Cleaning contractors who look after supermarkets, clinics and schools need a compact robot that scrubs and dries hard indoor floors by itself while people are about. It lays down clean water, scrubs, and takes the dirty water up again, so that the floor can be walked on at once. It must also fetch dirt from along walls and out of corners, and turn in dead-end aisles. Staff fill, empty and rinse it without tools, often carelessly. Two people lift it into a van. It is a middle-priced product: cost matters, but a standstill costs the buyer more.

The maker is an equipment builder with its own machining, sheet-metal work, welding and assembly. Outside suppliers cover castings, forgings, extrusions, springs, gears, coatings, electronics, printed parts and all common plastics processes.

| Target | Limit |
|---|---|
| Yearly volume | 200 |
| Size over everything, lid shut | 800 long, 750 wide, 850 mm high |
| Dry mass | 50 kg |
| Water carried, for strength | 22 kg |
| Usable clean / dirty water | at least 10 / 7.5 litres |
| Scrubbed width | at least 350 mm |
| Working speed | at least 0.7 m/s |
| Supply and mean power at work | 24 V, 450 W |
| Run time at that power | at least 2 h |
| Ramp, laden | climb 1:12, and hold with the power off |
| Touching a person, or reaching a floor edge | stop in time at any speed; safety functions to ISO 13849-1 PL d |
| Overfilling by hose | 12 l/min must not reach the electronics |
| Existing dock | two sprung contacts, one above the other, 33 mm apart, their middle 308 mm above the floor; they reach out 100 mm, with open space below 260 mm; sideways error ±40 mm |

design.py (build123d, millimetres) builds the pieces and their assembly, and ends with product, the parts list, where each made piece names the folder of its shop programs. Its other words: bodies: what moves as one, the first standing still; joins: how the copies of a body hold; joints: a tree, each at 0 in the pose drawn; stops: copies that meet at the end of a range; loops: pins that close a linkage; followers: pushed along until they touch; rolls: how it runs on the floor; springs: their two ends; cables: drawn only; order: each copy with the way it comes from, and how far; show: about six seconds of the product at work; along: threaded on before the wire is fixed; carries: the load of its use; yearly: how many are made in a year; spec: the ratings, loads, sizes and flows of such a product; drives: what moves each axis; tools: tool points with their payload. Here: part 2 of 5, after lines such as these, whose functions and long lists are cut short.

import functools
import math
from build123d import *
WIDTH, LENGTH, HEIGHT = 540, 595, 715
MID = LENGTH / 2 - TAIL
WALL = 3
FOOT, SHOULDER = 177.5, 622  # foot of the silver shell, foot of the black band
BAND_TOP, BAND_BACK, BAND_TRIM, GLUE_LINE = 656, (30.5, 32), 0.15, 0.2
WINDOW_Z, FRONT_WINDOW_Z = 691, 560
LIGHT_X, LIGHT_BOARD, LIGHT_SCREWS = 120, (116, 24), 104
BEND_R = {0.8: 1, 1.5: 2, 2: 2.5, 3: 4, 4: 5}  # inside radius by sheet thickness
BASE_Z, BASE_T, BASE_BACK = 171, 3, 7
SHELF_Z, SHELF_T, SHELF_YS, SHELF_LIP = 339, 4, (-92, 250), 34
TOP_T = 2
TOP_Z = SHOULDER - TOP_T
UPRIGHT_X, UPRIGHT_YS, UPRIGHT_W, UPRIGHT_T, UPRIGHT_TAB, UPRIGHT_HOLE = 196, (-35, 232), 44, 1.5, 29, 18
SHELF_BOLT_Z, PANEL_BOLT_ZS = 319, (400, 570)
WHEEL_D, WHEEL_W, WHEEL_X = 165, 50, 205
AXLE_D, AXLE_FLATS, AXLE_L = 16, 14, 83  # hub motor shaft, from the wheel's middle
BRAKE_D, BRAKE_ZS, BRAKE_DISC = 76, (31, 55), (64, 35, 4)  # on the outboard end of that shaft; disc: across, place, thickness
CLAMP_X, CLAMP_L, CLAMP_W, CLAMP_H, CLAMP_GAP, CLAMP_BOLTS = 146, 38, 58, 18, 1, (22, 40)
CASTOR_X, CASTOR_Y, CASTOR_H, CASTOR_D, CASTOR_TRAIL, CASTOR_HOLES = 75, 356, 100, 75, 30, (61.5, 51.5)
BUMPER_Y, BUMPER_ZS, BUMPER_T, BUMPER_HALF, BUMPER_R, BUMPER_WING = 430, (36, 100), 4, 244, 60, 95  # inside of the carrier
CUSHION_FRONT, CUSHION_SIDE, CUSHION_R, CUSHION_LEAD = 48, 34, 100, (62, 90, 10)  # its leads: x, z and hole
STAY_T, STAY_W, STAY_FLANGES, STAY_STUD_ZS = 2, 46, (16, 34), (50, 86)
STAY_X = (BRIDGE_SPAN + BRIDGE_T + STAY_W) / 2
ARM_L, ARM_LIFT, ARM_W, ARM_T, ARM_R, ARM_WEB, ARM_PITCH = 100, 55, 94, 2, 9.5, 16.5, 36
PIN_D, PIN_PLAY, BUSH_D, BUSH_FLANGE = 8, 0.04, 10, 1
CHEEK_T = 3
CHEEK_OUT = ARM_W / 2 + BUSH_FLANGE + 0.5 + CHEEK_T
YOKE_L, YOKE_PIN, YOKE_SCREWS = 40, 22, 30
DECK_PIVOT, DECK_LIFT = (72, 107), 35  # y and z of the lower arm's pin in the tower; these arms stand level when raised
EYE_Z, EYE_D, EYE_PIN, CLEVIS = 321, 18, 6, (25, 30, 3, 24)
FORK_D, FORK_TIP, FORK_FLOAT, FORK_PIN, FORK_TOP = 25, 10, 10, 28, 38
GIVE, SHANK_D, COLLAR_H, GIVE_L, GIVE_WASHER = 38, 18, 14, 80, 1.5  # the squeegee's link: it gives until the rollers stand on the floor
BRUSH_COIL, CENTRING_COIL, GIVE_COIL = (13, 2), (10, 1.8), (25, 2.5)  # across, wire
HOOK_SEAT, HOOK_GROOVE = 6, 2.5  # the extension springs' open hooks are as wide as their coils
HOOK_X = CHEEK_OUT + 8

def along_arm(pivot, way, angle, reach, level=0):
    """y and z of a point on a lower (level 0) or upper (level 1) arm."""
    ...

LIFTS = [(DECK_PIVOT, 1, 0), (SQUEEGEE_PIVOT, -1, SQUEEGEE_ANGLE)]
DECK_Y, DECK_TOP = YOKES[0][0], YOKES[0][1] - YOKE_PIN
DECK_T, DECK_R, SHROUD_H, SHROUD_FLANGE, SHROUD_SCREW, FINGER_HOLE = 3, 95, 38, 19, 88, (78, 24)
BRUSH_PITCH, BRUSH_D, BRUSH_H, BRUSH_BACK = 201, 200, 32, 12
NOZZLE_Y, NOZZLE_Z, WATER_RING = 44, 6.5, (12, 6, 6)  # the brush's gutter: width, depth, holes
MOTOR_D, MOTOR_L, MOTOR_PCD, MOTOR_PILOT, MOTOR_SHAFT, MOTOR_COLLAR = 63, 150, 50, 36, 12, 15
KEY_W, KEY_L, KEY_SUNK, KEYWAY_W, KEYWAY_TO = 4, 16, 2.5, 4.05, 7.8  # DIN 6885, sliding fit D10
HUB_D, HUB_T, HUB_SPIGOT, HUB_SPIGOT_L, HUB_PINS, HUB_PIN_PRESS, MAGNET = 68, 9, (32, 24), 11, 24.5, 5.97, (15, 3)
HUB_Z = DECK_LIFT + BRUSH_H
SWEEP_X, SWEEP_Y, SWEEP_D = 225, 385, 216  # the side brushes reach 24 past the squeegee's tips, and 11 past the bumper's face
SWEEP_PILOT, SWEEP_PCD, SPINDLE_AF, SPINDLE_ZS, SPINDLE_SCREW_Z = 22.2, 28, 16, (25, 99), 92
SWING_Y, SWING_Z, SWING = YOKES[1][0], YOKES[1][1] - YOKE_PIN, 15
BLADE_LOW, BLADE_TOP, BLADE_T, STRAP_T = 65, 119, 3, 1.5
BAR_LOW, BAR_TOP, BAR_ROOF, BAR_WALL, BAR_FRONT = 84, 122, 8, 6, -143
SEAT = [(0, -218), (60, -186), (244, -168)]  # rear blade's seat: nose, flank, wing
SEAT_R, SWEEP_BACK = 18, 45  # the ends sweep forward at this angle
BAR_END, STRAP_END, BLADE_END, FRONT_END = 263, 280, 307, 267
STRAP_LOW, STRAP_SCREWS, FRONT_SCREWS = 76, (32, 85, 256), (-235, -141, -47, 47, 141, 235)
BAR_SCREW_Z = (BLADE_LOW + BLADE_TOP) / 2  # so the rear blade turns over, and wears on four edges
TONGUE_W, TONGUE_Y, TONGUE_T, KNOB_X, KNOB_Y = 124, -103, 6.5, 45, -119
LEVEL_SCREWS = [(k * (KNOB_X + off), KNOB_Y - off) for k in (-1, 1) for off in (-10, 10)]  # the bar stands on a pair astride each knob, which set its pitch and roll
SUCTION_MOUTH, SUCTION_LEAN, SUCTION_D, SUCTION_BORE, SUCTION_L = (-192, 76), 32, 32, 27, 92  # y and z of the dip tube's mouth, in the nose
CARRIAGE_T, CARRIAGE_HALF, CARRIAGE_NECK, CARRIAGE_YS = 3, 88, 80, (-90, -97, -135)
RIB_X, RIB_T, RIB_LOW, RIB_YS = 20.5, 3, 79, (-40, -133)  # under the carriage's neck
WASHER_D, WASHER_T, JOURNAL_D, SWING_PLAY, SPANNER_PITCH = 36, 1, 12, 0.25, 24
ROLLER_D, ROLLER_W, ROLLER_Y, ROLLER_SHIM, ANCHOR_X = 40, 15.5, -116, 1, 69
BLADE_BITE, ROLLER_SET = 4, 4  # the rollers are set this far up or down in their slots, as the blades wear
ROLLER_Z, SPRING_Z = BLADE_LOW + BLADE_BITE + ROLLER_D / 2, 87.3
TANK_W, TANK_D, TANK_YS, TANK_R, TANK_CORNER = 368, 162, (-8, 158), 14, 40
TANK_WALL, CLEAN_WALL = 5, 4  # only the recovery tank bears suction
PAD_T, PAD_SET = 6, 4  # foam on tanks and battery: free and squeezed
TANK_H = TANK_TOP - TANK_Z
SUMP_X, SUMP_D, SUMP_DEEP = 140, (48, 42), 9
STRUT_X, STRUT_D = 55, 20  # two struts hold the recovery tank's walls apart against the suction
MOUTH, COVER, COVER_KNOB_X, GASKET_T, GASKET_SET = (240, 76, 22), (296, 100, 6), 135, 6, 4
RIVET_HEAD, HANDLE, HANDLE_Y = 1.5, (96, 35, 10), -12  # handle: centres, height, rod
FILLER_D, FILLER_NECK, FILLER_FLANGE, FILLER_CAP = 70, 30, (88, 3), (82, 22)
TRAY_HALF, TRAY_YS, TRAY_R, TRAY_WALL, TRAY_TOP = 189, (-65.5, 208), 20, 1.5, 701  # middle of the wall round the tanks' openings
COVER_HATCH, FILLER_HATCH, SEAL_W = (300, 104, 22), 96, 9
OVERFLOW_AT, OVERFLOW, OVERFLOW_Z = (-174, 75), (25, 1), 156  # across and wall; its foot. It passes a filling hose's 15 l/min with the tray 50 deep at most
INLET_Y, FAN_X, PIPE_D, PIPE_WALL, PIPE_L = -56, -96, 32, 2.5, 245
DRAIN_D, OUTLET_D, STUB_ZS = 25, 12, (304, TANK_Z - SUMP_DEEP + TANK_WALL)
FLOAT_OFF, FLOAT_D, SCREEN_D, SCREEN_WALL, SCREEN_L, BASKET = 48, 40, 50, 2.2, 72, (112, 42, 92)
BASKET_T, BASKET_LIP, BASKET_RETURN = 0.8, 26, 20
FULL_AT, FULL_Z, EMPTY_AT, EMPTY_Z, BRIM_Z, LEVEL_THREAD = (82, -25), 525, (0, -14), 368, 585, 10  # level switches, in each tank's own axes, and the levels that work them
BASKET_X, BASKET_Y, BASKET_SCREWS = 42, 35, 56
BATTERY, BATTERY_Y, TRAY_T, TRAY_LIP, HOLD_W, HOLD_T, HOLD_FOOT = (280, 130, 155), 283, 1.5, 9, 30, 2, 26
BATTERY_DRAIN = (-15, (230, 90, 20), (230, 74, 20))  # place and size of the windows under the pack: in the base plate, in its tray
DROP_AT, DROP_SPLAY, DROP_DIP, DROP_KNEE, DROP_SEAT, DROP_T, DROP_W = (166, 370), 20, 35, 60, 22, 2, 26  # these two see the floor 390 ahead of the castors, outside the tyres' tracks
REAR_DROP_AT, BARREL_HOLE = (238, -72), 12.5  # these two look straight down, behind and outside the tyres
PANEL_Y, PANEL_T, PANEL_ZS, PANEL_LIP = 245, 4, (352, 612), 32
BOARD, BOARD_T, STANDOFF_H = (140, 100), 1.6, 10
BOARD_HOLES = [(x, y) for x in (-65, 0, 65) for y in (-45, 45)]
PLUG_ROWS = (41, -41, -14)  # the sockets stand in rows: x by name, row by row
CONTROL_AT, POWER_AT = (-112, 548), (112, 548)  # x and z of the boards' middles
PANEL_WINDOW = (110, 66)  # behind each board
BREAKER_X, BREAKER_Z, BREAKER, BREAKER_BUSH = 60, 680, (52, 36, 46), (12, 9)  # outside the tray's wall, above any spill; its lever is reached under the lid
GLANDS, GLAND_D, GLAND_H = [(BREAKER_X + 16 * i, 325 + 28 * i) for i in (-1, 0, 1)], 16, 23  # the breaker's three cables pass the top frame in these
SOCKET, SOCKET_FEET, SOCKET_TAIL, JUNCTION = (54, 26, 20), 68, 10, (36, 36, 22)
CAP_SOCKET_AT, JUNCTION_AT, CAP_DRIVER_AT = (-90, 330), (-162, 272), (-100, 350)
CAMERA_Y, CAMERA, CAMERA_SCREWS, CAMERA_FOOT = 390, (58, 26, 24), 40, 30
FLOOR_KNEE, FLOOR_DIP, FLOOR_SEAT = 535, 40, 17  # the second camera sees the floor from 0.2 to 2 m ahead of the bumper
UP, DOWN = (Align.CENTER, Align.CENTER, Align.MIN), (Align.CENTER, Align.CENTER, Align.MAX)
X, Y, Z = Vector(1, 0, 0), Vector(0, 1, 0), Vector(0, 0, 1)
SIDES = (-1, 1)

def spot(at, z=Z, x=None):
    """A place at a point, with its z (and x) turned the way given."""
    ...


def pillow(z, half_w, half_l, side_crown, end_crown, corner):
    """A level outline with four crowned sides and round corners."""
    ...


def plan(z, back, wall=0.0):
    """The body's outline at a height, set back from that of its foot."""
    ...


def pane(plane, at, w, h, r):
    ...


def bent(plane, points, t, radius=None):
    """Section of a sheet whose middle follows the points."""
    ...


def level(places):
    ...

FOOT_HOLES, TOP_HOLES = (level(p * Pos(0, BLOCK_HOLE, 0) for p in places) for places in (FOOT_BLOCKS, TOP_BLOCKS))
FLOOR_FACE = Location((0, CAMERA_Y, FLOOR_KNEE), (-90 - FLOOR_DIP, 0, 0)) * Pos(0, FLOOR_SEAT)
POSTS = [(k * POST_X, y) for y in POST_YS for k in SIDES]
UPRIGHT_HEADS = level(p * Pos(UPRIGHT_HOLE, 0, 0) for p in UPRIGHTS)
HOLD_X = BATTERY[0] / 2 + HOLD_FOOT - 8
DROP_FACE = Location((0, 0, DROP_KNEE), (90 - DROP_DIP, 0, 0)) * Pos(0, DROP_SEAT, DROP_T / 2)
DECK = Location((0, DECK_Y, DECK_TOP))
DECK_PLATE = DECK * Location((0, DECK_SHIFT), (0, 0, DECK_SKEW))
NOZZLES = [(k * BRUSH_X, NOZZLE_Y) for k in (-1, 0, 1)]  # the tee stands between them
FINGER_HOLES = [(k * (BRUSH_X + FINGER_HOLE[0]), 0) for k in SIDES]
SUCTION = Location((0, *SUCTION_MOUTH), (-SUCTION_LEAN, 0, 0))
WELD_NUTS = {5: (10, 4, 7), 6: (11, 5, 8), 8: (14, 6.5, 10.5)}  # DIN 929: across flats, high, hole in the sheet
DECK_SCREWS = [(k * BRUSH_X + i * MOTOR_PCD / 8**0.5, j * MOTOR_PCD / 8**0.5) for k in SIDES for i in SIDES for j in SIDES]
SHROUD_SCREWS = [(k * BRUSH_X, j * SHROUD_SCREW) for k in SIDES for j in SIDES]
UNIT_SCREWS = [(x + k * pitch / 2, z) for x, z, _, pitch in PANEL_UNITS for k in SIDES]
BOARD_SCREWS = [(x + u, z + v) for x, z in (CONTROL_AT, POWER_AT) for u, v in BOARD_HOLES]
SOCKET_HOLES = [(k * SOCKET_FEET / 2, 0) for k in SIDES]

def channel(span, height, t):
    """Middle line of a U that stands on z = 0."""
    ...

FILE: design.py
def make_actuator_clevis():
    """A length of channel, welded under the shelf."""
    w, h, t, length = CLEVIS
    with BuildPart() as clevis:
        Box(w, length, h, align=DOWN)
        with Locations((0, 0, -t)):
            Box(w - 2 * t, length, h, align=DOWN, mode=Mode.SUBTRACT)
        with Locations(spot((0, 0, EYE_Z - SHELF_Z), X)):
            Cylinder(EYE_PIN / 2, w, mode=Mode.SUBTRACT)
    return clevis.part


CAMERA_FEET = [(k * CAMERA_SCREWS / 2, CAMERA_Y - CAMERA_FOOT + 10) for k in SIDES]


def make_top_frame():
    """Its middle is the floor of the spill tray, sealed to both tanks' roofs. Its front roofs the electronics: only glands and a sealed socket pass it."""
    with BuildPart() as frame:
        with BuildSketch():
            add(plan(0, BAND_BACK[0]))
            with Locations((0, TANK_YS[0] - MID)):
                RectangleRounded(*COVER_HATCH, mode=Mode.SUBTRACT)
            for (x, y), d in (((0, TANK_YS[1]), FILLER_HATCH), (OVERFLOW_AT, OVERFLOW[0] - 2 * OVERFLOW[1]), *((at, GLAND_D + 0.4) for at in GLANDS)):
                with Locations((x, y - MID)):
                    Circle(d / 2, mode=Mode.SUBTRACT)
            with Locations((CAP_SOCKET_AT[0], CAP_SOCKET_AT[1] - MID)):
                RectangleRounded(SOCKET[0] - 9, SOCKET[1] - 9, 3, mode=Mode.SUBTRACT)
                with Locations(SOCKET_HOLES):
                    Circle(2.25, mode=Mode.SUBTRACT)
            with Locations(TOP_HOLES):
                Circle(2.4, mode=Mode.SUBTRACT)
            with Locations([(x, y - MID) for x, y in UPRIGHT_HEADS]):
                Circle(2.75, mode=Mode.SUBTRACT)
            with Locations(POSTS + [(x, y - MID) for x, y in CAMERA_FEET]):
                Circle(2.25, mode=Mode.SUBTRACT)
        extrude(amount=TOP_T)
    return frame.part


def make_tray_wall():
    """Welded on the top frame all round the lid's opening, so that what is spilt leaves by the overflow. Its seam is at the rear."""
    rear, front = TRAY_YS
    line = [(0.05, rear), (TRAY_HALF, rear), (TRAY_HALF, front), (-TRAY_HALF, front), (-TRAY_HALF, rear), (-0.05, rear)]
    with BuildPart() as wall:
        extrude(bent(Plane.XY, line, TRAY_WALL, TRAY_R), TRAY_TOP - SHOULDER, dir=Z)
        with Locations(spot((BREAKER_X, front, BREAKER_Z - SHOULDER), Y)):
            Cylinder(BREAKER_BUSH[0] / 2 + 0.2, 2 * TRAY_WALL, mode=Mode.SUBTRACT)  # the breaker's boot is screwed down on this
    return wall.part


def make_overflow_stub():
    """Welded under the tray; it runs down between the tanks' corners, and ends under the base plate."""
    return tube(*OVERFLOW, TOP_Z - OVERFLOW_Z)


def make_drop_bracket():
    """Welded on the base plate; its head leans forward."""
    top = (DROP_FACE * Pos(0, DROP_W / 2, -DROP_T / 2)).position
    with BuildPart() as bracket:
        extrude(bent(Plane.YZ, [(0, 0), (0, DROP_KNEE), (top.Y, top.Z)], DROP_T), DROP_W / 2, both=True)
        with Locations(DROP_FACE):
            Cylinder(BARREL_HOLE / 2, 3 * DROP_T, mode=Mode.SUBTRACT)
    return bracket.part


def make_camera_bracket():
    """Carries one camera level, and on its folded foot one that looks down. Origin at the top of its front face."""
    level_face, floor_face = spot((0, 0, FRONT_WINDOW_Z - TOP_Z), Y, X), Pos(0, -CAMERA_Y, -TOP_Z) * FLOOR_FACE
    knee, end = FLOOR_KNEE - TOP_Z + math.tan(math.radians(FLOOR_DIP / 2)), (floor_face * Pos(0, CAMERA[1] / 2, -1)).position
    with BuildPart() as bracket:
        extrude(bent(Plane.YZ, [(-CAMERA_FOOT, -1), (-1, -1), (-1, knee), (end.Y, end.Z)], 2), CAMERA[0] / 2, both=True)
        with Locations([(x, y - CAMERA_Y) for x, y in CAMERA_FEET]):
            Cylinder(2.25, 6, mode=Mode.SUBTRACT)
        with Locations(level_face, floor_face), GridLocations(CAMERA_SCREWS, 1, 2, 1):
            Cylinder(1.7, 6, mode=Mode.SUBTRACT)
    return bracket.part


def make_electronics_panel():
    """Origin on its rear face, at the floor; its flanges point back, beside the clean tank."""
    low, high = PANEL_ZS
    with BuildPart() as panel:
        extrude(bent(Plane.XY.offset(low), [(x, PANEL_T - y) for x, y in channel(2 * UPRIGHT_X - PANEL_T, PANEL_LIP, PANEL_T)], PANEL_T), high - low, dir=Z)
        for holes, d in ((UNIT_SCREWS, 4), (BOARD_SCREWS, 3)):
            with Locations([spot((x, 0, z), Y) for x, z in holes]):
                Cylinder(d / 2, 2 * PANEL_T, mode=Mode.SUBTRACT)
        with Locations([spot((0, UPRIGHT_YS[1] - PANEL_Y, z), X) for z in PANEL_BOLT_ZS]):
            Cylinder(3.2, WIDTH, mode=Mode.SUBTRACT)  # clinch nuts M5
        for at in (CONTROL_AT, POWER_AT):
            extrude(pane(Plane.XZ, at, *PANEL_WINDOW, 10), -PANEL_T, mode=Mode.SUBTRACT)
    return panel.part


def make_battery_tray():
    """Keeps the pack from sliding fore and aft; the hold-down, which shares its screws, keeps it from sliding sideways."""
    with BuildPart() as tray:
        extrude(bent(Plane.YZ, channel(BATTERY[1] + TRAY_T + 1, TRAY_LIP, TRAY_T), TRAY_T), BATTERY[0] / 2 + HOLD_FOOT, both=True)
        extrude(pane(Plane.XY, (0, BATTERY_DRAIN[0]), *BATTERY_DRAIN[2]), TRAY_T, mode=Mode.SUBTRACT)
        with GridLocations(2 * HOLD_X, 1, 2, 1):
            Hole(2.75)
    return tray.part


def make_battery_hold_down():
    x, top, foot = BATTERY[0] / 2 + 0.5 + HOLD_T / 2, BATTERY[2] + PAD_SET + HOLD_T / 2, BATTERY[0] / 2 + HOLD_FOOT
    with BuildPart() as strap:
        extrude(bent(Plane.XZ, [(-foot, HOLD_T / 2), (-x, HOLD_T / 2), (-x, top), (x, top), (x, HOLD_T / 2), (foot, HOLD_T / 2)], HOLD_T), HOLD_W / 2, both=True)
        with GridLocations(2 * HOLD_X, 1, 2, 1):
            Cylinder(2.75, 10, mode=Mode.SUBTRACT)
    return strap.part


def make_battery_pad():
    with BuildPart() as pad:
        extrude(pane(Plane.XY, (0, 0), BATTERY[0] - 40, HOLD_W - 10, 2), -PAD_T)
    return pad.part


def make_bumper_stay():
    """Welded under the base plate and to a leg of the castor bridge. Origin on its front face, at the floor."""
    low, (foot, head) = BUMPER_ZS[0], STAY_FLANGES
    with BuildPart() as stay:
        extrude(bent(Plane.XY.offset(low), [(x, -y) for x, y in channel(STAY_W - STAY_T, head, STAY_T)], STAY_T), BASE_Z - low, dir=Z)
        with BuildSketch(Plane.YZ):
            Polygon((1, low), (1, BASE_Z), (-head, BASE_Z), (-foot, low), align=None)
        extrude(amount=STAY_W, both=True, mode=Mode.INTERSECT)
        with Locations([spot((0, 0, z), Y) for z in STAY_STUD_ZS]):
            Cylinder(2.75, 3 * STAY_T, mode=Mode.SUBTRACT)
    return stay.part


BUMPER_H = BUMPER_ZS[1] - BUMPER_ZS[0]
BUMPER_STUDS = [spot((k * STAY_X, BUMPER_T, z), -Y, X) for k in SIDES for z in STAY_STUD_ZS]
CUSHION_LEADS = [spot((k * CUSHION_LEAD[0], BUMPER_T, CUSHION_LEAD[1]), -Y, X) for k in SIDES]


def bumper_line(side, front):
    """Corners of a line this far outside the carrier's inner face."""
    half = BUMPER_HALF + side
    return [(-half, -BUMPER_WING), (-half, front), (half, front), (half, -BUMPER_WING)]


def make_bumper():
    """Carries the sensing cushion round the side brushes' hubs. Origin on its inner face, at the floor."""
    with BuildPart() as bumper:
        extrude(bent(Plane.XY.offset(BUMPER_ZS[0]), bumper_line(BUMPER_T / 2, BUMPER_T / 2), BUMPER_T, BUMPER_R + BUMPER_T / 2), BUMPER_H, dir=Z)
        for holes, d in ((BUMPER_STUDS, 5), (CUSHION_LEADS, CUSHION_LEAD[2])):  # self-clinching studs M5
            with Locations(holes):
                Cylinder(d / 2, 3 * BUMPER_T, mode=Mode.SUBTRACT)
    return bumper.part


# ================================================================ Lifts
def make_lift_arm():
    """Origin at its fixed pin, which lies along y; the arm runs along x under its web."""
    with BuildPart() as arm:
        extrude(bent(Plane.YZ.offset(ARM_L / 2), [(y, ARM_WEB - z) for y, z in channel(ARM_W - ARM_T, ARM_WEB + ARM_R, ARM_T)], ARM_T), ARM_L, both=True)
        with BuildSketch(Plane.XZ):
            with Locations((ARM_L / 2, 0)):
                SlotCenterToCenter(ARM_L, 2 * ARM_R)
                Rectangle(ARM_L - 24, 20, align=(Align.CENTER, Align.MIN))
                with GridLocations(ARM_L, 1, 2, 1):
                    Circle(BUSH_D / 2, mode=Mode.SUBTRACT)
            with Locations((ARM_LIFT, 0)):
                Circle(PIN_D / 2, mode=Mode.SUBTRACT)
        extrude(amount=ARM_W, both=True, mode=Mode.INTERSECT)
        extrude(pane(Plane.XY, (ARM_LIFT, 0), 42, 34, 10), 20, mode=Mode.SUBTRACT)  # the actuator reaches in here
    return arm.part


def make_yoke():
    """The moving end of a pair of arms: it carries the brush deck, or the squeegee's pivot."""
    top = YOKE_PIN + ARM_PITCH
    with BuildPart() as yoke:
        extrude(bent(Plane.XZ, channel(2 * CHEEK_OUT - CHEEK_T, top + 12, CHEEK_T), CHEEK_T), YOKE_L / 2, both=True)
        with BuildSketch(Plane.YZ) as side:
            Polygon((-YOKE_L / 2, -1), (YOKE_L / 2, -1), (YOKE_L / 2, YOKE_PIN), (11, top + 11), (-11, top + 11), (-YOKE_L / 2, YOKE_PIN), align=None)
            fillet(side.vertices().group_by(Axis.Y)[-1], 10)
            with Locations((0, YOKE_PIN), (0, top)):
                Circle(PIN_D / 2, mode=Mode.SUBTRACT)
        extrude(amount=CHEEK_OUT, both=True, mode=Mode.INTERSECT)
        Cylinder(4.1, 10, mode=Mode.SUBTRACT)
        with GridLocations(2 * YOKE_SCREWS, 1, 2, 1):
            Cylinder(2.5, 10, mode=Mode.SUBTRACT)
    return yoke.part


PIN_HEAD, PIN_GROOVE, PIN_TAIL = (4, 2), 0.8, 3  # head: how much wider, how thick
PINS = {"pivot": (PIN_D, 2 * CHEEK_OUT + 0.8, 6), "lift": (PIN_D, ARM_W + 0.8, 6), "eye": (EYE_PIN, FORK_D + 0.5, 5)}  # size, grip, groove for DIN 6799


def headed_pin(d, grip, groove):
    """Origin under the head; the shank runs down."""
    with BuildPart() as pin:
        Cylinder((d - PIN_PLAY) / 2, grip + PIN_TAIL, align=DOWN)
        Cylinder((d + PIN_HEAD[0]) / 2, PIN_HEAD[1], align=UP)
        chamfer(pin.edges().group_by(Axis.Z)[0], 0.6)
        with BuildSketch(Plane.XY.offset(-grip)):
            Circle(d / 2)
            Circle(groove / 2, mode=Mode.SUBTRACT)
        extrude(amount=-PIN_GROOVE, mode=Mode.SUBTRACT)
    return pin.part


def make_pivot_pin():
    return headed_pin(*PINS["pivot"])


def make_lift_pin():
    return headed_pin(*PINS["lift"])


def make_eye_pin():
    return headed_pin(*PINS["eye"])


SPRING_PIN_L = 2 * HOOK_X + 9
SPRING_PIN_GROOVES = [(PINS["pivot"][1] / 2 + PIN_GROOVE / 2, PIN_GROOVE, PINS["pivot"][2]), (HOOK_X, HOOK_GROOVE, HOOK_SEAT)]  # from its middle, width, root


def make_spring_pin():
    """A pivot pin with a clip and a spring's hook at each end; origin at its middle."""
    with BuildPart() as pin:
        Cylinder((PIN_D - PIN_PLAY) / 2, SPRING_PIN_L)
        chamfer(pin.edges().filter_by(GeomType.CIRCLE), 0.6)
        for z, width, root in SPRING_PIN_GROOVES:
            with BuildSketch(*(Plane.XY.offset(k * z) for k in SIDES)):
                Circle(PIN_D / 2)
                Circle(root / 2, mode=Mode.SUBTRACT)
            extrude(amount=width / 2, both=True, mode=Mode.SUBTRACT)
    return pin.part


def hooked(a, b):
    """Ends of a spring between two pins: its hooks bear on the far sides of their seats."""
    way = (Vector(b) - Vector(a)).normalized() * HOOK_SEAT / 2
    return Vector(a) - way, Vector(b) + way


def spring_length(ends):
    return round((ends[1] - ends[0]).length, 2)


SPRING_PINS = [DECK_PIVOT, along_arm(*LIFTS[0], ARM_L, 1)]
BRUSH_SPRINGS = [hooked(*((k * HOOK_X, y, z) for y, z in SPRING_PINS)) for k in SIDES]


def make_brush_spring():
    """Two pull across the deck's parallel arms, with 93 N each when it is raised, and add 40 N to its own 52 N on the brushes."""
    return tube(*BRUSH_COIL, spring_length(BRUSH_SPRINGS[0]))


FORK_SEAT = FORK_PIN - FORK_FLOAT - EYE_D / 2


LINK_D, LINK_SLOT = FORK_D - 0.6, EYE_PIN + 0.4


def float_slot():
    length = FORK_FLOAT + LINK_SLOT
    with BuildSketch(Plane.YZ) as slot, Locations((0, FORK_PIN + EYE_PIN / 2 - length / 2)):
        SlotOverall(length, LINK_SLOT, rotation=90)
    return slot.sketch


def link_head(foot):
    """Slides on the actuator's rod. It hangs by the head of its slot, and rises on the rod once the floor carries the load."""
    with BuildPart() as head:
        with Locations((0, 0, FORK_TOP)):
            Cylinder(LINK_D / 2, FORK_TOP - foot, align=DOWN)
            Hole(EYE_D / 2 + 0.05, FORK_TOP - FORK_SEAT)
        extrude(float_slot(), LINK_D, both=True, mode=Mode.SUBTRACT)
    return head.part


def make_float_link():
    """Joins the brush deck's arm to its actuator."""
    with BuildPart() as link:
        add(link_head(-FORK_TIP))
        with Locations(spot((0, 0, 0), X)):
            Hole(PIN_D / 2 + 0.05)
    return link.part


GIVE_FOOT, GIVE_SLOT, GIVE_THREAD = -COLLAR_H / 2 - GIVE_L, PIN_D + 0.2, 13


def give_slot():
    length = GIVE + PIN_D + 1
    with BuildSketch(Plane.YZ) as slot, Locations((0, length / 2 - GIVE - PIN_D / 2)):
        SlotOverall(length, GIVE_SLOT, rotation=90)
    return slot.sketch


def make_give_link():
    """Lifts the squeegee only through a spring on its shank: a finger over the bar meets 25 N, and a foot pushes the bar to the floor with 65 N. Origin on the lift pin."""
    with BuildPart() as link:
        add(link_head(COLLAR_H / 2))
        with Locations((0, 0, GIVE_FOOT)):
            Cylinder(SHANK_D / 2, GIVE_L + COLLAR_H, align=UP)
            Cylinder(2.5, GIVE_THREAD, align=UP, mode=Mode.SUBTRACT)
        chamfer(link.edges().group_by(Axis.Z)[0].sort_by(SortBy.RADIUS)[-1], 0.6)
        extrude(give_slot(), SHANK_D, both=True, mode=Mode.SUBTRACT)
    return link.part


def make_give_collar():
    """Carries the lift pin; the spring holds it up against the link's head."""
    with BuildPart() as collar:
        Cylinder(GIVE_COIL[0] / 2, COLLAR_H)
        Hole(SHANK_D / 2 + 0.1)
        with Locations(spot((0, 0, 0), X)):
            Hole(PIN_D / 2 + 0.05)
    return collar.part


def make_give_spring():
    """Preloaded to 70 N, over the 51 N that the squeegee weighs at the lift pin."""
    return tube(*GIVE_COIL, GIVE_L)


# ================================================================ Brushes
def make_brush_deck():
    with BuildPart() as deck:
        with BuildSketch():
            SlotCenterToCenter(BRUSH_PITCH, 2 * DECK_R)
            with GridLocations(BRUSH_PITCH, 1, 2, 1):
                Circle(MOTOR_PILOT / 2 + 0.1, mode=Mode.SUBTRACT)
            with Locations(DECK_SCREWS + level(DECK_PLATE.inverse() * DECK * Pos(k * YOKE_SCREWS, 0) for k in SIDES)):
                Circle(2.75, mode=Mode.SUBTRACT)
            with Locations(SHROUD_SCREWS):
                Circle(2.25, mode=Mode.SUBTRACT)
            with Locations(NOZZLES):
                Circle(5, mode=Mode.SUBTRACT)  # clears G1/8
            with Locations(FINGER_HOLES):
                Circle(FINGER_HOLE[1] / 2, mode=Mode.SUBTRACT)  # a finger pushes the brush off its magnets here
        extrude(amount=-DECK_T)
    return deck.part


def stadium(z, r):
    with BuildSketch(Plane.XY.offset(z)) as outline:
        SlotCenterToCenter(BRUSH_PITCH, 2 * r)
    return outline.sketch


@functools.cache
def shroud_form(wall):
    r = DECK_R + 1.5 + WALL - wall
    with BuildPart() as body:
        loft([stadium(-SHROUD_H - 10, r + 2.6), stadium(WALL - wall, r)])
        fillet(body.edges().group_by(Axis.Z)[-1], 4 - wall)
    return body.part


def shroud_holes():
    with BuildSketch() as holes:
        add(stadium(0, DECK_R - SHROUD_FLANGE))
        with Locations(FINGER_HOLES):
            Circle(FINGER_HOLE[1] / 2)
        fillet(holes.vertices().filter_by(lambda v: abs(abs(v.Y) - FINGER_HOLE[1] / 2) < 2), 4)
        with Locations(SHROUD_SCREWS):
            Circle(2.25)
    return holes.sketch


def make_deck_shroud():
    with BuildPart() as shroud:
        add(shroud_form(0))
        add(shroud_form(WALL), mode=Mode.SUBTRACT)
        split(bisect_by=Plane.XY.offset(-SHROUD_H))
        extrude(shroud_holes(), 5, mode=Mode.SUBTRACT)
    return shroud.part


def make_brush_hub():
    """Origin on the face that the brush is drawn against. A cone centres the brush, two pins drive it, two magnets hold it."""
    with BuildPart() as hub:
        Cylinder(HUB_D / 2, HUB_T, align=UP)
        Cone(HUB_SPIGOT[1] / 2, HUB_SPIGOT[0] / 2, HUB_SPIGOT_L, align=DOWN)
        Hole(MOTOR_SHAFT / 2)
        Box(KEYWAY_TO, KEYWAY_W, 2 * HUB_SPIGOT_L, align=(Align.MIN, Align.CENTER, Align.CENTER), mode=Mode.SUBTRACT)
        with GridLocations(1, 2 * HUB_PINS, 1, 2):
            Hole(HUB_PIN_PRESS / 2)
        with GridLocations(2 * HUB_PINS, 1, 2, 1):
            Cylinder(MAGNET[0] / 2 + 0.05, MAGNET[1], align=UP, mode=Mode.SUBTRACT)
    return hub.part


SPINDLE_L, SPINDLE_BORE = SPINDLE_ZS[1] - SPINDLE_ZS[0], 15


def make_side_brush_spindle():
    """Hexagon bar: it drives the brush by its flats, so the screw under it carries no torque. Origin at its foot."""
    with BuildPart() as spindle:
        with BuildSketch():
            RegularPolygon(SPINDLE_AF / 2, 6, major_radius=False)
        extrude(amount=SPINDLE_L)
        with Locations((0, 0, SPINDLE_L)):
            Hole(4, SPINDLE_BORE)
        Cylinder(2.5, 11, align=UP, mode=Mode.SUBTRACT)
        with Locations(spot((0, 0, SPINDLE_SCREW_Z - SPINDLE_ZS[0]), Y)):
            Cylinder(2, SPINDLE_AF / 2, align=UP, mode=Mode.SUBTRACT)
    return spindle.part


# ================================================================ Squeegee. Bar, blades and straps have the product's origin.
def seat_line(end, out=0.0):
    """The rear blade's seat from tip to tip, ending at this x; out: a line that far behind it."""
    x, y = SEAT[-1]
    half = SEAT + [(end, y + (end - x) * math.tan(math.radians(SWEEP_BACK)))]
    with BuildLine() as line:
        FilletPolyline([(-x, y) for x, y in half[:0:-1]] + half, radius=SEAT_R)
    return line.wire().offset_2d(out, side=Side.RIGHT, closed=False) if out else line.wire()


def on_seat(x, out):
    """A place on the rear strap's screw line, with its z pointing out."""
    points = SEAT + [(SEAT[-1][0] + 100, SEAT[-1][1] + 100 * math.tan(math.radians(SWEEP_BACK)))]
    (x0, y0), (x1, y1) = next(pair for pair in zip(points, points[1:]) if abs(x) < pair[1][0])
    normal = Vector(math.copysign(y1 - y0, x), x0 - x1).normalized()
    return spot(Vector(x, y0 + (y1 - y0) * (abs(x) - x0) / (x1 - x0), BAR_SCREW_Z) + normal * out, normal, Z)


def rear_strip(end, inner, t, low, top):
    with BuildPart() as strip:
        with BuildSketch(Plane.XY.offset(low)):
            add(seat_line(end, inner + t / 2))
            trace(line_width=t)
        extrude(amount=top - low, dir=Z)
        with Locations([on_seat(k * x, inner) for x in STRAP_SCREWS for k in SIDES]):
            Cylinder(2.25, 8, mode=Mode.SUBTRACT)
    return strip.part


def make_rear_blade():
    return rear_strip(BLADE_END, 0, BLADE_T, BLADE_LOW, BLADE_TOP)


def make_rear_strap():
    return rear_strip(STRAP_END, BLADE_T, STRAP_T, STRAP_LOW, BAR_TOP)


def front_strip(half, inner, t, low, notches):
    with BuildPart() as strip:
        with BuildSketch(Plane.XZ.offset(-BAR_FRONT - inner - t)):
            with Locations((0, low)):
                Rectangle(2 * half, BAR_TOP - BAR_ROOF - 1 - low, align=(Align.CENTER, Align.MIN))
                if notches:
                    with GridLocations(60, 1, notches, 1):
                        RectangleRounded(6, 18, 2, mode=Mode.SUBTRACT)  # water and air pass in here
            with Locations([(x, BAR_SCREW_Z) for x in FRONT_SCREWS]):
                Circle(2.25, mode=Mode.SUBTRACT)
        extrude(amount=t)
    return strip.part


def make_front_blade():
    return front_strip(FRONT_END, 0, BLADE_T, BLADE_LOW, 8)


def make_front_strap():
    return front_strip(BAR_END - 5, BLADE_T, STRAP_T, BAR_LOW, 0)


def bar_outline():
    seat = seat_line(BAR_END)
    with BuildSketch() as outline:
        with BuildLine():
            add(seat)
            Polyline(seat @ 1, ((seat @ 1).X, BAR_FRONT), ((seat @ 0).X, BAR_FRONT), seat @ 0)
        make_face()
    return outline.sketch


def suction_channel():
    """Outline of the cast channel at its mouth."""
    (_, nose), (fx, fy), (wx, wy) = SEAT
    w, end = BAR_WALL, 225
    half = [(0, nose + 1.14 * w), (fx - 0.3 * w, fy + w), (end, fy + w + (wy - fy) * (end - fx) / (wx - fx)), (end, BAR_FRONT - w)]
    with BuildSketch(Plane.XY.offset(BAR_LOW)) as outline:
        with BuildLine():
            Polyline([(-x, y) for x, y in half[:0:-1]] + half, close=True)
        make_face()
        fillet(outline.vertices(), 4)
    return outline.sketch


def channel_core():
    with BuildPart() as core:
        extrude(suction_channel(), BAR_TOP - BAR_ROOF - BAR_LOW, dir=Z, taper=2)
        fillet(core.edges().group_by(Axis.Z)[-1], 2.5)
    return core.part


def bar_roof():
    """The bar's outline, with the tongue that the knobs clamp."""
    with BuildSketch() as roof:
        add(bar_outline())
        with Locations((0, (TONGUE_Y + BAR_FRONT) / 2)):
            Rectangle(TONGUE_W, TONGUE_Y - BAR_FRONT)
        fillet([v for v in roof.vertices() if abs(abs(v.X) - TONGUE_W / 2) < 0.01 and v.Y > BAR_FRONT - 1], 10)
    return roof.sketch


def knob_slots():
    with BuildSketch(Plane.XY.offset(BAR_TOP - BAR_ROOF)) as slots:
        with Locations([(k * KNOB_X, KNOB_Y + 15) for k in SIDES]):
            SlotCenterToCenter(30, 6.6, rotation=90)
    return slots.sketch


def make_squeegee_bar():
    with BuildPart() as bar:
        extrude(bar_outline().moved(Pos(0, 0, BAR_LOW)), BAR_TOP - BAR_LOW, dir=Z)
        extrude(bar_roof().moved(Pos(0, 0, BAR_TOP - TONGUE_T)), TONGUE_T, dir=Z)  # tongue
        add(channel_core(), mode=Mode.SUBTRACT)
        extrude(knob_slots(), BAR_ROOF, mode=Mode.SUBTRACT)
        with Locations(SUCTION):
            Cylinder(SUCTION_D / 2 + 0.05, SUCTION_L, align=UP, mode=Mode.SUBTRACT)
        with Locations(LEVEL_SCREWS):
            Hole(3)
        with Locations([on_seat(k * x, 0) for x in STRAP_SCREWS for k in SIDES] + [spot((x, BAR_FRONT, BAR_SCREW_Z), Y) for x in FRONT_SCREWS]):
            Hole(2, 11)
    return bar.part


def tube(d, wall, length):
    with BuildPart() as pipe:
        Cylinder(d / 2, length, align=UP)
        Hole(d / 2 - wall)
    return pipe.part

def make_suction_spigot():
    """Dips into the nose, where the water gathers; its mouth is mitred level with the floor. For a 32 mm hose."""
    with BuildPart() as spigot:
        with Locations((0, 0, SUCTION_L)):
            Cylinder(SUCTION_D / 2, SUCTION_L + SUCTION_D, align=DOWN)
        Hole(SUCTION_BORE / 2)
        split(bisect_by=Plane.XY.rotated((SUCTION_LEAN, 0, 0)))
    return spigot.part


CARRIAGE_Z = SWING_Z - WASHER_T - SWING_PLAY - CARRIAGE_T  # underside at the pivot
CARRIAGE_TOP = BAR_TOP - BAR_ROOF
STOP_D, STOP_SLOT = HOOK_SEAT, 6.6


def neck_line():
    """Middle of the carriage's sheet, from its nose back."""
    step, shelf, rear = (y - SWING_Y for y in CARRIAGE_YS)
    low, high = CARRIAGE_Z + CARRIAGE_T / 2, CARRIAGE_TOP - CARRIAGE_T / 2
    return [(22, low), (step, low), (shelf, high), (rear, high)]


def make_squeegee_carriage():
    """Swings under the yoke, steps up to carry the bar, and turns down two legs for the rollers. Origin on the pivot, at the floor.."""
    (shelf, high), (rear, _) = neck_line()[2:]
    t, reach = CARRIAGE_T, SWING - math.degrees((STOP_SLOT - STOP_D) / 2 / YOKE_SCREWS)
    with BuildPart() as carriage:
        extrude(bent(Plane.YZ, neck_line(), t), CARRIAGE_NECK / 2, both=True)
        fillet(carriage.edges().filter_by(Axis.Z).group_by(Axis.Y)[-1], 10)
        half, foot = CARRIAGE_HALF - t / 2, ROLLER_Z - ROLLER_SET - 8
        extrude(bent(Plane.XZ.offset(5 - shelf), [(-half, foot), (-half, high), (half, high), (half, foot)], t), shelf - 5 - rear, dir=-Y)
        with BuildSketch(Plane.XY.offset(CARRIAGE_Z)):
            Circle(JOURNAL_D / 2)
            for a in (0, 180):
                SlotArc(CenterArc((0, 0), YOKE_SCREWS, a - reach, 2 * reach, mode=Mode.PRIVATE), STOP_SLOT)  # their ends stop the swing
        extrude(amount=t, mode=Mode.SUBTRACT)
        for x, d in ((KNOB_X, WELD_NUTS[6][2]), (ANCHOR_X, 5)):
            with Locations([(k * x, KNOB_Y - SWING_Y, high) for k in SIDES]):
                Cylinder(d / 2, t, mode=Mode.SUBTRACT)
        with BuildSketch(Plane.YZ), Locations((ROLLER_Y - SWING_Y, ROLLER_Z)):
            SlotCenterToCenter(2 * ROLLER_SET, 6.2, rotation=90)
        extrude(amount=CARRIAGE_HALF, both=True, mode=Mode.SUBTRACT)
    return carriage.part


def make_carriage_rib():
    """Two are welded under the carriage, and make a channel of its neck. It shares the carriage's heights and pivot.."""
    (_, low), step, shelf, (_, high) = neck_line()
    front, rear = (y - SWING_Y for y in RIB_YS)
    with BuildPart() as rib:
        with BuildSketch(Plane.YZ) as side:
            Polygon((front, low), step, shelf, (rear, high), (rear, high - 10), (shelf[0] - 8, RIB_LOW), (front, RIB_LOW), align=None)
            fillet(side.vertices().group_by(Axis.Y)[0], 6)
        extrude(amount=RIB_T / 2, both=True)
        extrude(bent(Plane.YZ, neck_line(), CARRIAGE_T), RIB_T, both=True, mode=Mode.SUBTRACT)
    return rib.part


SWING_PIN = (5, CARRIAGE_T + 2 * WASHER_T + SWING_PLAY, 12.5)  # head, journal, stud


def make_swing_pin():
    """Origin on the shoulder that is drawn against the yoke.."""
    head, journal, stud = SWING_PIN
    with BuildPart() as pin:
        Cylinder(4, stud, align=UP)
        chamfer(pin.edges().group_by(Axis.Z)[-1], 0.8)
        Cylinder(JOURNAL_D / 2 - 0.025, journal, align=DOWN)
        with Locations((0, 0, -journal)):
            Cylinder(WASHER_D / 2, head, align=DOWN)
            with GridLocations(SPANNER_PITCH, 1, 2, 1):
                Hole(2, head)  # for a pin spanner
        with BuildSketch():
            Circle(4)
            Circle(3.1, mode=Mode.SUBTRACT)
        extrude(amount=2, mode=Mode.SUBTRACT)  # thread relief
    return pin.part


def make_thrust_washer():
    return tube(WASHER_D, (WASHER_D - JOURNAL_D - 0.3) / 2, WASHER_T)


def make_squeegee_roller():
    with BuildPart() as roller:
        Cylinder(ROLLER_D / 2, ROLLER_W, align=UP)
        chamfer(roller.edges().filter_by(GeomType.CIRCLE), 1.5)
        Hole(4.05)
    return roller.part


CENTRING_SPRINGS = [hooked((k * YOKE_SCREWS, SWING_Y, SPRING_Z), (k * ANCHOR_X, KNOB_Y, SPRING_Z)) for k in SIDES]


def make_centring_spring():
    """Hooked from the side on a stop pin of the yoke and an anchor pin of the carriage, whose heads keep it on. It pulls 40 N, and 77 N at full swing.."""
    return tube(*CENTRING_COIL, spring_length(CENTRING_SPRINGS[0]))


# ================================================================ Tanks
@functools.cache
def tank_form(wall):
    """Both tanks come from one mould, which parts at half height. Origin under the middle of the floor."""
    rows = [pillow(z, TANK_W / 2 - back - wall, TANK_D / 2 - back - wall, 1.5, 4, TANK_CORNER - wall) for z, back in ((wall, 3), (TANK_H / 2, 0), (TANK_H - wall, 3))]
    with BuildPart() as body:
        loft(rows, ruled=True)
        fillet(body.edges().group_by(Axis.Z)[0] + body.edges().group_by(Axis.Z)[-1], TANK_R - wall)
        with Locations((SUMP_X, 0, wall)):
            Cone(SUMP_D[1] / 2 - 0.75 * wall, SUMP_D[0] / 2 - 0.75 * wall, SUMP_DEEP, align=DOWN)  # the sump, which also locates the tank
        fillet(body.edges().group_by(Axis.Z)[0], 6 - wall)
    return body.part


def recovery_holes():
    """Through the roof, and through the floor."""
    with BuildSketch(Plane.XY.offset(TANK_H)) as roof:
        RectangleRounded(*MOUTH)
        with GridLocations(2 * COVER_KNOB_X, 1, 2, 1):
            Circle(4.5)  # rivet nuts M6
    with BuildSketch() as floor:
        with Locations((0, INLET_Y - TANK_YS[0]), (FAN_X, 0)):
            Circle(PIPE_D / 2 + 0.05)
        with Locations((SUMP_X, 0)):
            Circle(DRAIN_D / 2 + 0.05)
        with Locations(FULL_AT):
            Circle(LEVEL_THREAD / 2 + 0.2)
    return roof.sketch, floor.sketch


def clean_holes():
    with BuildSketch(Plane.XY.offset(TANK_H)) as roof:
        Circle(FILLER_D / 2 + 0.05)
    with BuildSketch() as floor:
        with Locations((SUMP_X, 0)):
            Circle(OUTLET_D / 2 + 0.05)
        with Locations(EMPTY_AT):
            Circle(LEVEL_THREAD / 2 + 0.2)
    return roof.sketch, floor.sketch


def tank(wall, roof, floor):
    with BuildPart() as vessel:
        add(tank_form(0))
        add(tank_form(wall), mode=Mode.SUBTRACT)
        extrude(roof, -8, mode=Mode.SUBTRACT)
        extrude(floor, 12, both=True, mode=Mode.SUBTRACT)
    return vessel.part


STRUTS = [spot((k * STRUT_X, -TANK_D / 2, TANK_H / 2), Y) for k in SIDES]


def make_recovery_tank():
    with BuildPart() as vessel:
        add(tank(TANK_WALL, *recovery_holes()))
        with Locations(STRUTS):
            Cylinder(STRUT_D / 2, TANK_D, align=UP, mode=Mode.SUBTRACT)
    return vessel.part


def make_tank_strut():
    with BuildPart() as strut:
        Cylinder(STRUT_D / 2, TANK_D, align=UP)
    return strut.part


def make_clean_tank():
    return tank(CLEAN_WALL, *clean_holes())


def make_standpipe():
    return tube(PIPE_D, PIPE_WALL, PIPE_L)


def make_drain_stub():
    return tube(DRAIN_D, 2.5, STUB_ZS[1] - STUB_ZS[0])


def make_outlet_stub():
    return tube(OUTLET_D, 2, STUB_ZS[1] - STUB_ZS[0])


BASKET_HOLES = [(BASKET_X + k * BASKET_SCREWS / 2, BASKET_Y - 18) for k in SIDES]
HANDLE_HOLES = [(k * HANDLE[0] / 2, HANDLE_Y) for k in SIDES]


def make_tank_cover():
    with BuildPart() as cover:
        with BuildSketch():
            RectangleRounded(*COVER[:2], 20)
            with GridLocations(2 * COVER_KNOB_X, 1, 2, 1):
                Circle(3.3, mode=Mode.SUBTRACT)
            with Locations(BASKET_HOLES):
                Circle(2, mode=Mode.SUBTRACT)  # self-clinching studs M4, which leave it airtight
            with Locations(HANDLE_HOLES):
                Circle(2.25, mode=Mode.SUBTRACT)  # the handle's feet close these
        extrude(amount=COVER[2])
    return cover.part


def make_tank_gasket():
    with BuildPart() as gasket:
        with BuildSketch():
            RectangleRounded(*COVER[:2], 20)
            RectangleRounded(MOUTH[0] + 2, MOUTH[1] + 2, MOUTH[2], mode=Mode.SUBTRACT)
            with GridLocations(2 * COVER_KNOB_X, 1, 2, 1):
                Circle(7, mode=Mode.SUBTRACT)
        extrude(amount=-GASKET_T)
    return gasket.part


def make_hatch_seal():
    """Under the top frame, round the recovery tank's cover."""
    w, h, r = COVER_HATCH
    with BuildPart() as seal:
        with BuildSketch():
            RectangleRounded(w + 2 * SEAL_W, h + 2 * SEAL_W, r + SEAL_W)
            RectangleRounded(w, h, r, mode=Mode.SUBTRACT)
        extrude(amount=-PAD_T)
    return seal.part


def make_filler_seal():
    with BuildPart() as seal:
        Cylinder(FILLER_HATCH / 2 + SEAL_W, PAD_T, align=DOWN)
        Hole(FILLER_HATCH / 2)
    return seal.part


def make_debris_basket():
    """Hangs from the cover, facing the inlet. The jet runs along its back wall, is turned by the far end and its return, and leaves only by slots 3 wide.
    Origin at the top of its back wall."""
    (length, deep, high), t = BASKET, BASKET_T
    half, back, relief = (length - t) / 2, -t / 2, BEND_R[t] + t + 0.4
    with BuildPart() as basket:
        extrude(bent(Plane.XY.offset(-relief), [(-half, -deep), (-half, back), (half, back), (half, -deep), (half - BASKET_RETURN, -deep)], t), high + t / 2 - 2 * relief, dir=-Z)
        with Locations((0, -deep, BASKET_LIP + 1 - high)):
            Box(2 * length, 2 * relief, high, align=DOWN, mode=Mode.SUBTRACT)  # the return stops above the lip
        extrude(bent(Plane.YZ, [(-30, back), (back, back), (back, -high), (-deep, -high), (-deep, BASKET_LIP - high)], t), length / 2 - relief, both=True)
        with Locations((half - BASKET_RETURN - relief, 0, -high)):
            Box(length, 2 * relief, 2 * relief, align=(Align.MIN, Align.CENTER, Align.CENTER), mode=Mode.SUBTRACT)  # the floor's bend is slit here, so that its punch clears the return
        with Locations([(k * BASKET_SCREWS / 2, -18) for k in SIDES]):
            Cylinder(2.25, 4, mode=Mode.SUBTRACT)
        with BuildSketch(Plane.XY.offset(-high)), Locations((0, -deep / 2)), GridLocations(8, 1, 13, 1):
            SlotOverall(deep - 16, 3, rotation=90)
        extrude(amount=2, both=True, mode=Mode.SUBTRACT)
        with BuildSketch(Plane.YZ), Locations((-deep / 2, -high / 2)), GridLocations(1, 8, 1, 10):
            SlotOverall(deep - 16, 3)
        extrude(amount=length, both=True, mode=Mode.SUBTRACT)
    return basket.part


HEAD_H, HEAD_NECK, HEAD_SPIGOT, HEAD_BEAD = 26, 16, 10, (0.5, 5)  # bead: height, place
SCREEN_BORE = SCREEN_D - 2 * SCREEN_WALL


def cage_bead(play):
    """Section of the bead on the float head, and of its groove in the cage."""
    (high, z), r = HEAD_BEAD, SCREEN_BORE / 2 - 0.1 + play
    with BuildSketch(Plane.XZ) as bead:
        Polygon((r - 1, -z - 3), (r, -z - 3), (r + high, -z - 0.5), (r + high, 0.5 - z), (r, 1.5 - z), (r - 1, 1.5 - z), align=None)
    return bead.sketch


def make_float_head():
    """Turns the fan's standpipe downward, onto a seat that the float ball shuts. It pulls out of its rubber sleeve, and lifts through the tank's mouth with cage and ball.
    Origin under its body, over the cage."""
    with BuildPart() as head:
        for wall, mode in ((0, Mode.ADD), (3, Mode.SUBTRACT)):
            with BuildSketch(Plane.XY.offset(wall)), Locations((-FLOAT_OFF / 2, 0)):
                SlotCenterToCenter(FLOAT_OFF, SCREEN_BORE - 2 * wall)
            extrude(amount=HEAD_H - 2 * wall, mode=mode)
        Cylinder(SCREEN_BORE / 2 - 0.1, HEAD_SPIGOT, align=DOWN)
        revolve(cage_bead(0), Axis.Z)
        with Locations((-FLOAT_OFF, 0)):
            Cylinder(PIPE_D / 2, HEAD_NECK, align=DOWN)
        chamfer(head.edges().group_by(Axis.Z)[0], 1)
        with Locations((0, 0, HEAD_H / 2), (-FLOAT_OFF, 0, HEAD_H / 2)):
            Cylinder(PIPE_D / 2 - PIPE_WALL, HEAD_H + HEAD_NECK, align=DOWN, mode=Mode.SUBTRACT)
    return head.part


# ================================================================ Boards
def bare_board(size, holes, d):
    with BuildPart() as board:
        with BuildSketch():
            Rectangle(*size)
            with Locations(holes):
                Circle(d / 2, mode=Mode.SUBTRACT)
        extrude(amount=BOARD_T)
    return board.part


LIGHT_HOLES = [(k * LIGHT_SCREWS / 2, 0) for k in SIDES]


def socket_at(plugs, name):
    return next((row[name], y) for row, y in zip(plugs, PLUG_ROWS) if name in row)


def make_control_board():
    return bare_board(BOARD, BOARD_HOLES, 3.2)


def make_motor_board():
    return bare_board(BOARD, BOARD_HOLES, 3.2)


def make_light_board():
    return bare_board(LIGHT_BOARD, LIGHT_HOLES, 3.2)


HUB_RIM, HUB_BEARING, HUB_BEARING_Z = 70, (35, 10), 23  # rim radius; bearings 6003


def make_hub_stator():
    """The hollow shaft with its flats, and the wound core. z points outboard from the wheel's middle."""
    with BuildPart() as stator:
        with Locations((0, 0, HUB_BEARING_Z + 4)):
            Cylinder(AXLE_D / 2, AXLE_L + HUB_BEARING_Z + 4, align=DOWN)
        Cylinder(8.5, 2 * HUB_BEARING_Z + 10)
        Cylinder(AXLE_D / 2, BRAKE_ZS[1], align=UP)
        with BuildSketch():
            Circle(59)
            with PolarLocations(52, 27):
                Rectangle(16, 4, mode=Mode.SUBTRACT)
        extrude(amount=14, both=True)
        with Locations([(0, k * AXLE_FLATS, CLAMP_X - WHEEL_X) for k in SIDES]):
            Box(AXLE_D, AXLE_FLATS, CLAMP_L + 0.1, mode=Mode.SUBTRACT)  # the flats end in a shoulder on each side of the clamp
        with Locations((0, 0, -AXLE_L)):
            Cylinder(4.5, 30, align=UP, mode=Mode.SUBTRACT)  # the cable leaves here
    return stator.part


def make_hub_rotor():
    """Rim with its magnets, and the two side covers that hold the bearings."""
    seat, end = HUB_BEARING[0] / 2, HUB_BEARING_Z + HUB_BEARING[1] / 2
    with BuildPart() as rotor:
        with BuildSketch(Plane.XZ):
            Polygon((9, -end - 2), (24, -end - 2), (60, -WHEEL_W / 2 + 1), (HUB_RIM, -WHEEL_W / 2 + 1), (HUB_RIM, WHEEL_W / 2 - 1), (60, WHEEL_W / 2 - 1), (24, end + 2), (9, end + 2),
                    (9, end + 0.5), (14, end + 0.5), (14, end), (seat, end), (seat, 18), (22, 18), (24, 25), (60, 19), (60, -19), (24, -25), (22, -18), (seat, -18), (seat, -end), (14, -end), (14, -end - 0.5), (9, -end - 0.5), align=None)
        revolve(axis=Axis.Z)
        with PolarLocations(65, 6):
            Cylinder(3, WHEEL_W + 1)  # cover screws
    return rotor.part


def make_wheel_brake():
    """Fixed on the shaft. Its springs clamp the disc until its coil is fed, or its lever is thrown to push the machine by hand."""
    (low, high), (across, z, t) = BRAKE_ZS, BRAKE_DISC
    with BuildPart() as brake:
        with Locations((0, 0, low)):
            Cylinder(BRAKE_D / 2, high - low, align=UP)
            chamfer(brake.edges().filter_by(GeomType.CIRCLE), 1.5)
            Cylinder(16, z - low, align=UP, mode=Mode.SUBTRACT)
        with Locations((0, 0, z - 0.2)):
            Cylinder(across / 2 + 1, t + 0.4, align=UP, mode=Mode.SUBTRACT)
        Hole(AXLE_D / 2)
        with BuildSketch(Plane.XY.offset(high)), Locations((BRAKE_D / 2 - 4, 0)):
            SlotOverall(40, 12)
        extrude(amount=3)
    return brake.part


def make_brake_disc():
    across, z, t = BRAKE_DISC
    with BuildPart() as disc:
        with Locations((0, 0, z)):
            Cylinder(across / 2, t, align=UP)
            Cylinder(15, z - HUB_BEARING_Z - HUB_BEARING[1] / 2 - 2, align=DOWN)  # its hub is part of the wheel's cover
        Hole(9)
    return disc.part


def make_hub_tyre():
    with BuildPart() as tyre:
        Cylinder(WHEEL_D / 2, WHEEL_W)
        fillet(tyre.edges().filter_by(GeomType.CIRCLE), 6)
        Hole(HUB_RIM)
    return tyre.part


def make_hub_bearing():
    with BuildPart() as bearing:
        Cylinder(HUB_BEARING[0] / 2, HUB_BEARING[1])
        Hole(8.53)
    return bearing.part


CASTOR_PLATE, CASTOR_RACE, CASTOR_HUB = (77, 67, 2.5), (50, 9), 32
CASTOR_AXLE = Location((-CASTOR_TRAIL, 0, CASTOR_D / 2 - CASTOR_H), (90, 0, 0))
CASTOR_CROWN = -CASTOR_PLATE[2] - CASTOR_RACE[1]


def make_castor_plate():
    with BuildPart() as plate:
        extrude(pane(Plane.XY, (0, 0), *CASTOR_PLATE[:2], 6), -CASTOR_PLATE[2])
        with GridLocations(*CASTOR_HOLES, 2, 2):
            Hole(4.1)
        with Locations((0, 0, -CASTOR_PLATE[2])):
            Cone(23, 18, 4.4, align=DOWN)  # upper ball race
            Cylinder(5, 11.7, align=DOWN)  # king pin
        with Locations((0, 0, CASTOR_CROWN - 2.7)):
            Cone(4.8, 7.4, 2.4, align=DOWN)
    return plate.part


def make_castor_fork():
    with BuildPart() as fork:
        extrude(bent(Plane.YZ, [(y, CASTOR_CROWN - z) for y, z in channel(CASTOR_HUB + 2.5, 70, 2.5)], 2.5, 5), CASTOR_D, both=True)
        with BuildSketch(Plane.XZ):
            with Locations((CASTOR_AXLE.position.X, CASTOR_AXLE.position.Z)):
                Circle(10.4)
            with Locations((0, CASTOR_CROWN - 4.5)):
                Rectangle(*CASTOR_RACE)
            make_hull()
        extrude(amount=CASTOR_D, both=True, mode=Mode.INTERSECT)
        with Locations((0, 0, CASTOR_CROWN)):
            Cone(25, 23, 4.5, align=UP)  # lower ball race
            Cylinder(5.1, 27, mode=Mode.SUBTRACT)
        with Locations(CASTOR_AXLE):
            Cylinder(4, CASTOR_HUB + 6)
        with BuildSketch(CASTOR_AXLE * Pos(0, 0, CASTOR_HUB / 2 + 2.5), CASTOR_AXLE * Pos(0, 0, -CASTOR_HUB / 2 - 7.7)):
            RegularPolygon(6.4, 6, major_radius=False)
        extrude(amount=5.2)
    return fork.part


def make_castor_wheel():
    with BuildPart() as wheel:
        with Locations(CASTOR_AXLE):
            Cylinder(CASTOR_D / 2, 25)
        fillet(wheel.edges().filter_by(GeomType.CIRCLE), 4)
        with Locations([CASTOR_AXLE * Pos(0, 0, k * 12.5) for k in SIDES]):
            Cylinder(25, 15, mode=Mode.SUBTRACT)
        with Locations(CASTOR_AXLE):
            Cylinder(9.2, CASTOR_HUB - 0.4)
            Cylinder(4.05, CASTOR_HUB, mode=Mode.SUBTRACT)
    return wheel.part


def make_brush_motor():
    """Stands on its face at z = 0, with the shaft below."""
    with BuildPart() as case:
        Cylinder(MOTOR_D / 2, 56, align=UP)  # gearbox
        Cylinder(MOTOR_D / 2 - 0.5, MOTOR_L, align=UP)
        fillet(case.edges().group_by(Axis.Z)[-1], 3)
        Cylinder(10, MOTOR_L + 3, align=UP)  # rear bearing, with the leads beside it
        Cylinder(MOTOR_PILOT / 2, 2.5, align=DOWN)
        Cylinder(MOTOR_COLLAR / 2 + 0.05, 14, mode=Mode.SUBTRACT)
        with PolarLocations(MOTOR_PCD / 2, 4, 45):
            Cylinder(2.5, 12, align=UP, mode=Mode.SUBTRACT)
    return case.part


SHAFT_SHOULDER, SHAFT_END = HUB_Z + HUB_T - DECK_TOP, HUB_Z - HUB_SPIGOT_L + 0.5 - DECK_TOP
KEY_SEAT = spot((MOTOR_SHAFT / 2 - KEY_SUNK, 0, (SHAFT_SHOULDER + SHAFT_END) / 2), X, Z)


def make_brush_shaft():
    """A centre screw draws the hub against its shoulder."""
    with BuildPart() as shaft:
        with Locations((0, 0, SHAFT_SHOULDER)):
            Cylinder(MOTOR_COLLAR / 2, 7 - SHAFT_SHOULDER, align=UP)
            Cylinder(MOTOR_SHAFT / 2 - 0.01, SHAFT_SHOULDER - SHAFT_END, align=DOWN)
        chamfer(shaft.edges().group_by(Axis.Z)[0], 0.4)
        with Locations(KEY_SEAT):
            add(make_hub_key(), mode=Mode.SUBTRACT)
        with Locations(spot((0, 0, SHAFT_END), -Z)):
            Hole(2.5, 13)
    return shaft.part


def make_hub_key():
    with BuildPart() as key:
        with BuildSketch():
            SlotOverall(KEY_L, KEY_W)
        extrude(amount=KEY_W)
    return key.part


SIDE_D = 36  # gearbox diameter
SIDE_MOTOR = 35.8  # motor diameter
SIDE_GEAR = 39.5  # gearbox length, longer with each stage
SIDE_CAN = 57  # motor length behind it
SIDE_ENC = 0  # encoder's length behind the motor, without its plug; 0 without one
SIDE_SHAFT = 8  # shaft diameter
SIDE_FLAT = 7  # shaft thickness at the flat
SIDE_CUT = 15  # length of the flat
SIDE_E = 20  # shaft length from the front face
SIDE_BOSS = 22  # centring boss diameter
SIDE_BH = 2.5  # centring boss height
SIDE_PCD = 28  # bolt circle
SIDE_N = 4  # tapped holes
SIDE_MS = 3  # thread of the holes
SIDE_DEEP = 7  # depth of the holes


def make_side_gearbox():
    with BuildPart() as box:
        with Locations((0, 0, -SIDE_GEAR / 2)):
            Cylinder(SIDE_D / 2, SIDE_GEAR)
        chamfer(box.edges(), 0.4)
        with BuildSketch(Plane.XY.offset(-SIDE_DEEP - 1), Plane.XY.offset(2 - SIDE_GEAR)):
            Circle(SIDE_D / 2)
            Circle(SIDE_D / 2 - 0.4, mode=Mode.SUBTRACT)
        extrude(amount=0.5, mode=Mode.SUBTRACT)  # joints of front cover, ring gear and motor flange
        with Locations((0, 0, SIDE_BH / 2)):
            Cylinder(SIDE_BOSS / 2, SIDE_BH)
        with PolarLocations(SIDE_PCD / 2, SIDE_N, 45):
            Cylinder(SIDE_MS / 2, 2 * SIDE_DEEP, mode=Mode.SUBTRACT)
        Cylinder(SIDE_SHAFT / 2 + 0.1, 2 * SIDE_DEEP, mode=Mode.SUBTRACT)
    return box.part


def make_side_motor():
    end = -SIDE_GEAR - SIDE_CAN
    with BuildPart() as motor:
        with Locations((0, 0, end + SIDE_CAN / 2)):
            Cylinder(SIDE_MOTOR / 2, SIDE_CAN)
        fillet(motor.edges().group_by(Axis.Z)[0], SIDE_MOTOR * 0.03)
        with Locations((0, 0, end + SIDE_CAN * 0.45)):
            Cylinder(SIDE_MOTOR / 2 + 0.08, SIDE_CAN * 0.6)  # flux ring rolled round the can
        if SIDE_ENC:
            with Locations((0, 0, end - SIDE_ENC / 2)):
                Cylinder(SIDE_MOTOR * 0.45, SIDE_ENC)  # encoder under its cap
            with Locations((0, -SIDE_MOTOR * 0.2, end - SIDE_ENC - 2)):
                Box(15, 5, 5)  # six-way plug
            with Locations((0, -SIDE_MOTOR * 0.2, end - SIDE_ENC - 3)):
                Box(13, 3.6, 4, mode=Mode.SUBTRACT)
        else:
            with Locations((0, 0, end - 1)):
                Cylinder(SIDE_MOTOR * 0.16, 2)  # rear bearing
            with Locations((SIDE_MOTOR * 0.33, 0, end - 2.5), (-SIDE_MOTOR * 0.33, 0, end - 2.5)):
                Box(0.5, SIDE_MOTOR * 0.09, 7)  # terminals
    return motor.part


def make_side_shaft():
    with BuildPart() as shaft:
        with Locations((0, 0, (SIDE_E - SIDE_DEEP) / 2)):
            Cylinder(SIDE_SHAFT / 2, SIDE_E + SIDE_DEEP)
        chamfer(shaft.edges().group_by(Axis.Z)[-1], 0.4)
        with Locations((SIDE_FLAT, 0, SIDE_E - SIDE_CUT / 2)):
            Box(SIDE_SHAFT, SIDE_SHAFT, SIDE_CUT, mode=Mode.SUBTRACT)  # the flat
    return shaft.part


def make_brush_back():
    """Origin on its top, which has a steel ring moulded in for the magnets, and a gutter that leads the water inside the bristles."""
    wide, deep, holes = WATER_RING
    with BuildPart() as back:
        Cylinder(BRUSH_D / 2 - 8, BRUSH_BACK, align=DOWN)
        chamfer(back.edges().group_by(Axis.Z)[-1], 3)
        Cone(HUB_SPIGOT[1] / 2 + 0.2, HUB_SPIGOT[0] / 2 + 0.2, HUB_SPIGOT_L, align=DOWN, mode=Mode.SUBTRACT)
        Hole(HUB_SPIGOT[1] / 2 + 0.2)
        with GridLocations(1, 2 * HUB_PINS, 1, 2):
            Hole(4.25)  # room to tilt off the pins
        with BuildSketch():
            Circle(NOZZLE_Y + wide / 2)
            Circle(NOZZLE_Y - wide / 2, mode=Mode.SUBTRACT)
        extrude(amount=-deep, mode=Mode.SUBTRACT)
        with PolarLocations(NOZZLE_Y + wide / 2 - 3.5, holes):
            Hole(3)
    return back.part


def make_brush_bristles():
    with BuildPart() as bristles:
        with Locations((0, 0, -BRUSH_BACK)):
            Cone(BRUSH_D / 2, BRUSH_D / 2 - 10, BRUSH_H - BRUSH_BACK, align=DOWN)
            Hole(NOZZLE_Y + WATER_RING[0] / 2)
        with Locations((0, 0, -BRUSH_BACK - 2)), PolarLocations(72, 24):
            Box(64, 5, BRUSH_H, align=DOWN, mode=Mode.SUBTRACT)
    return bristles.part


def make_side_brush():
    """A hub with a hexagon socket and twelve slanting tufts, drawn as the floor bends them up by 5; origin on the socket's floor."""
    with BuildPart() as brush:
        with Locations((0, 0, -4)):
            Cone(30, 22, 12, align=UP)
        with BuildSketch([Rot(0, 0, 15 * i) * Location(Plane.XZ) * Pos(0, 0, -2.5) for i in range(0, 24, 2)]):
            Polygon((24, -3), (SWEEP_D / 2 - 12, -SPINDLE_ZS[0]), (SWEEP_D / 2, -SPINDLE_ZS[0]), (24, 2), align=None)
        extrude(amount=5)
        with BuildSketch():
            RegularPolygon(SPINDLE_AF / 2 + 0.1, 6, major_radius=False, rotation=30)
        extrude(amount=8, mode=Mode.SUBTRACT)
        Hole(2.75)
    return brush.part
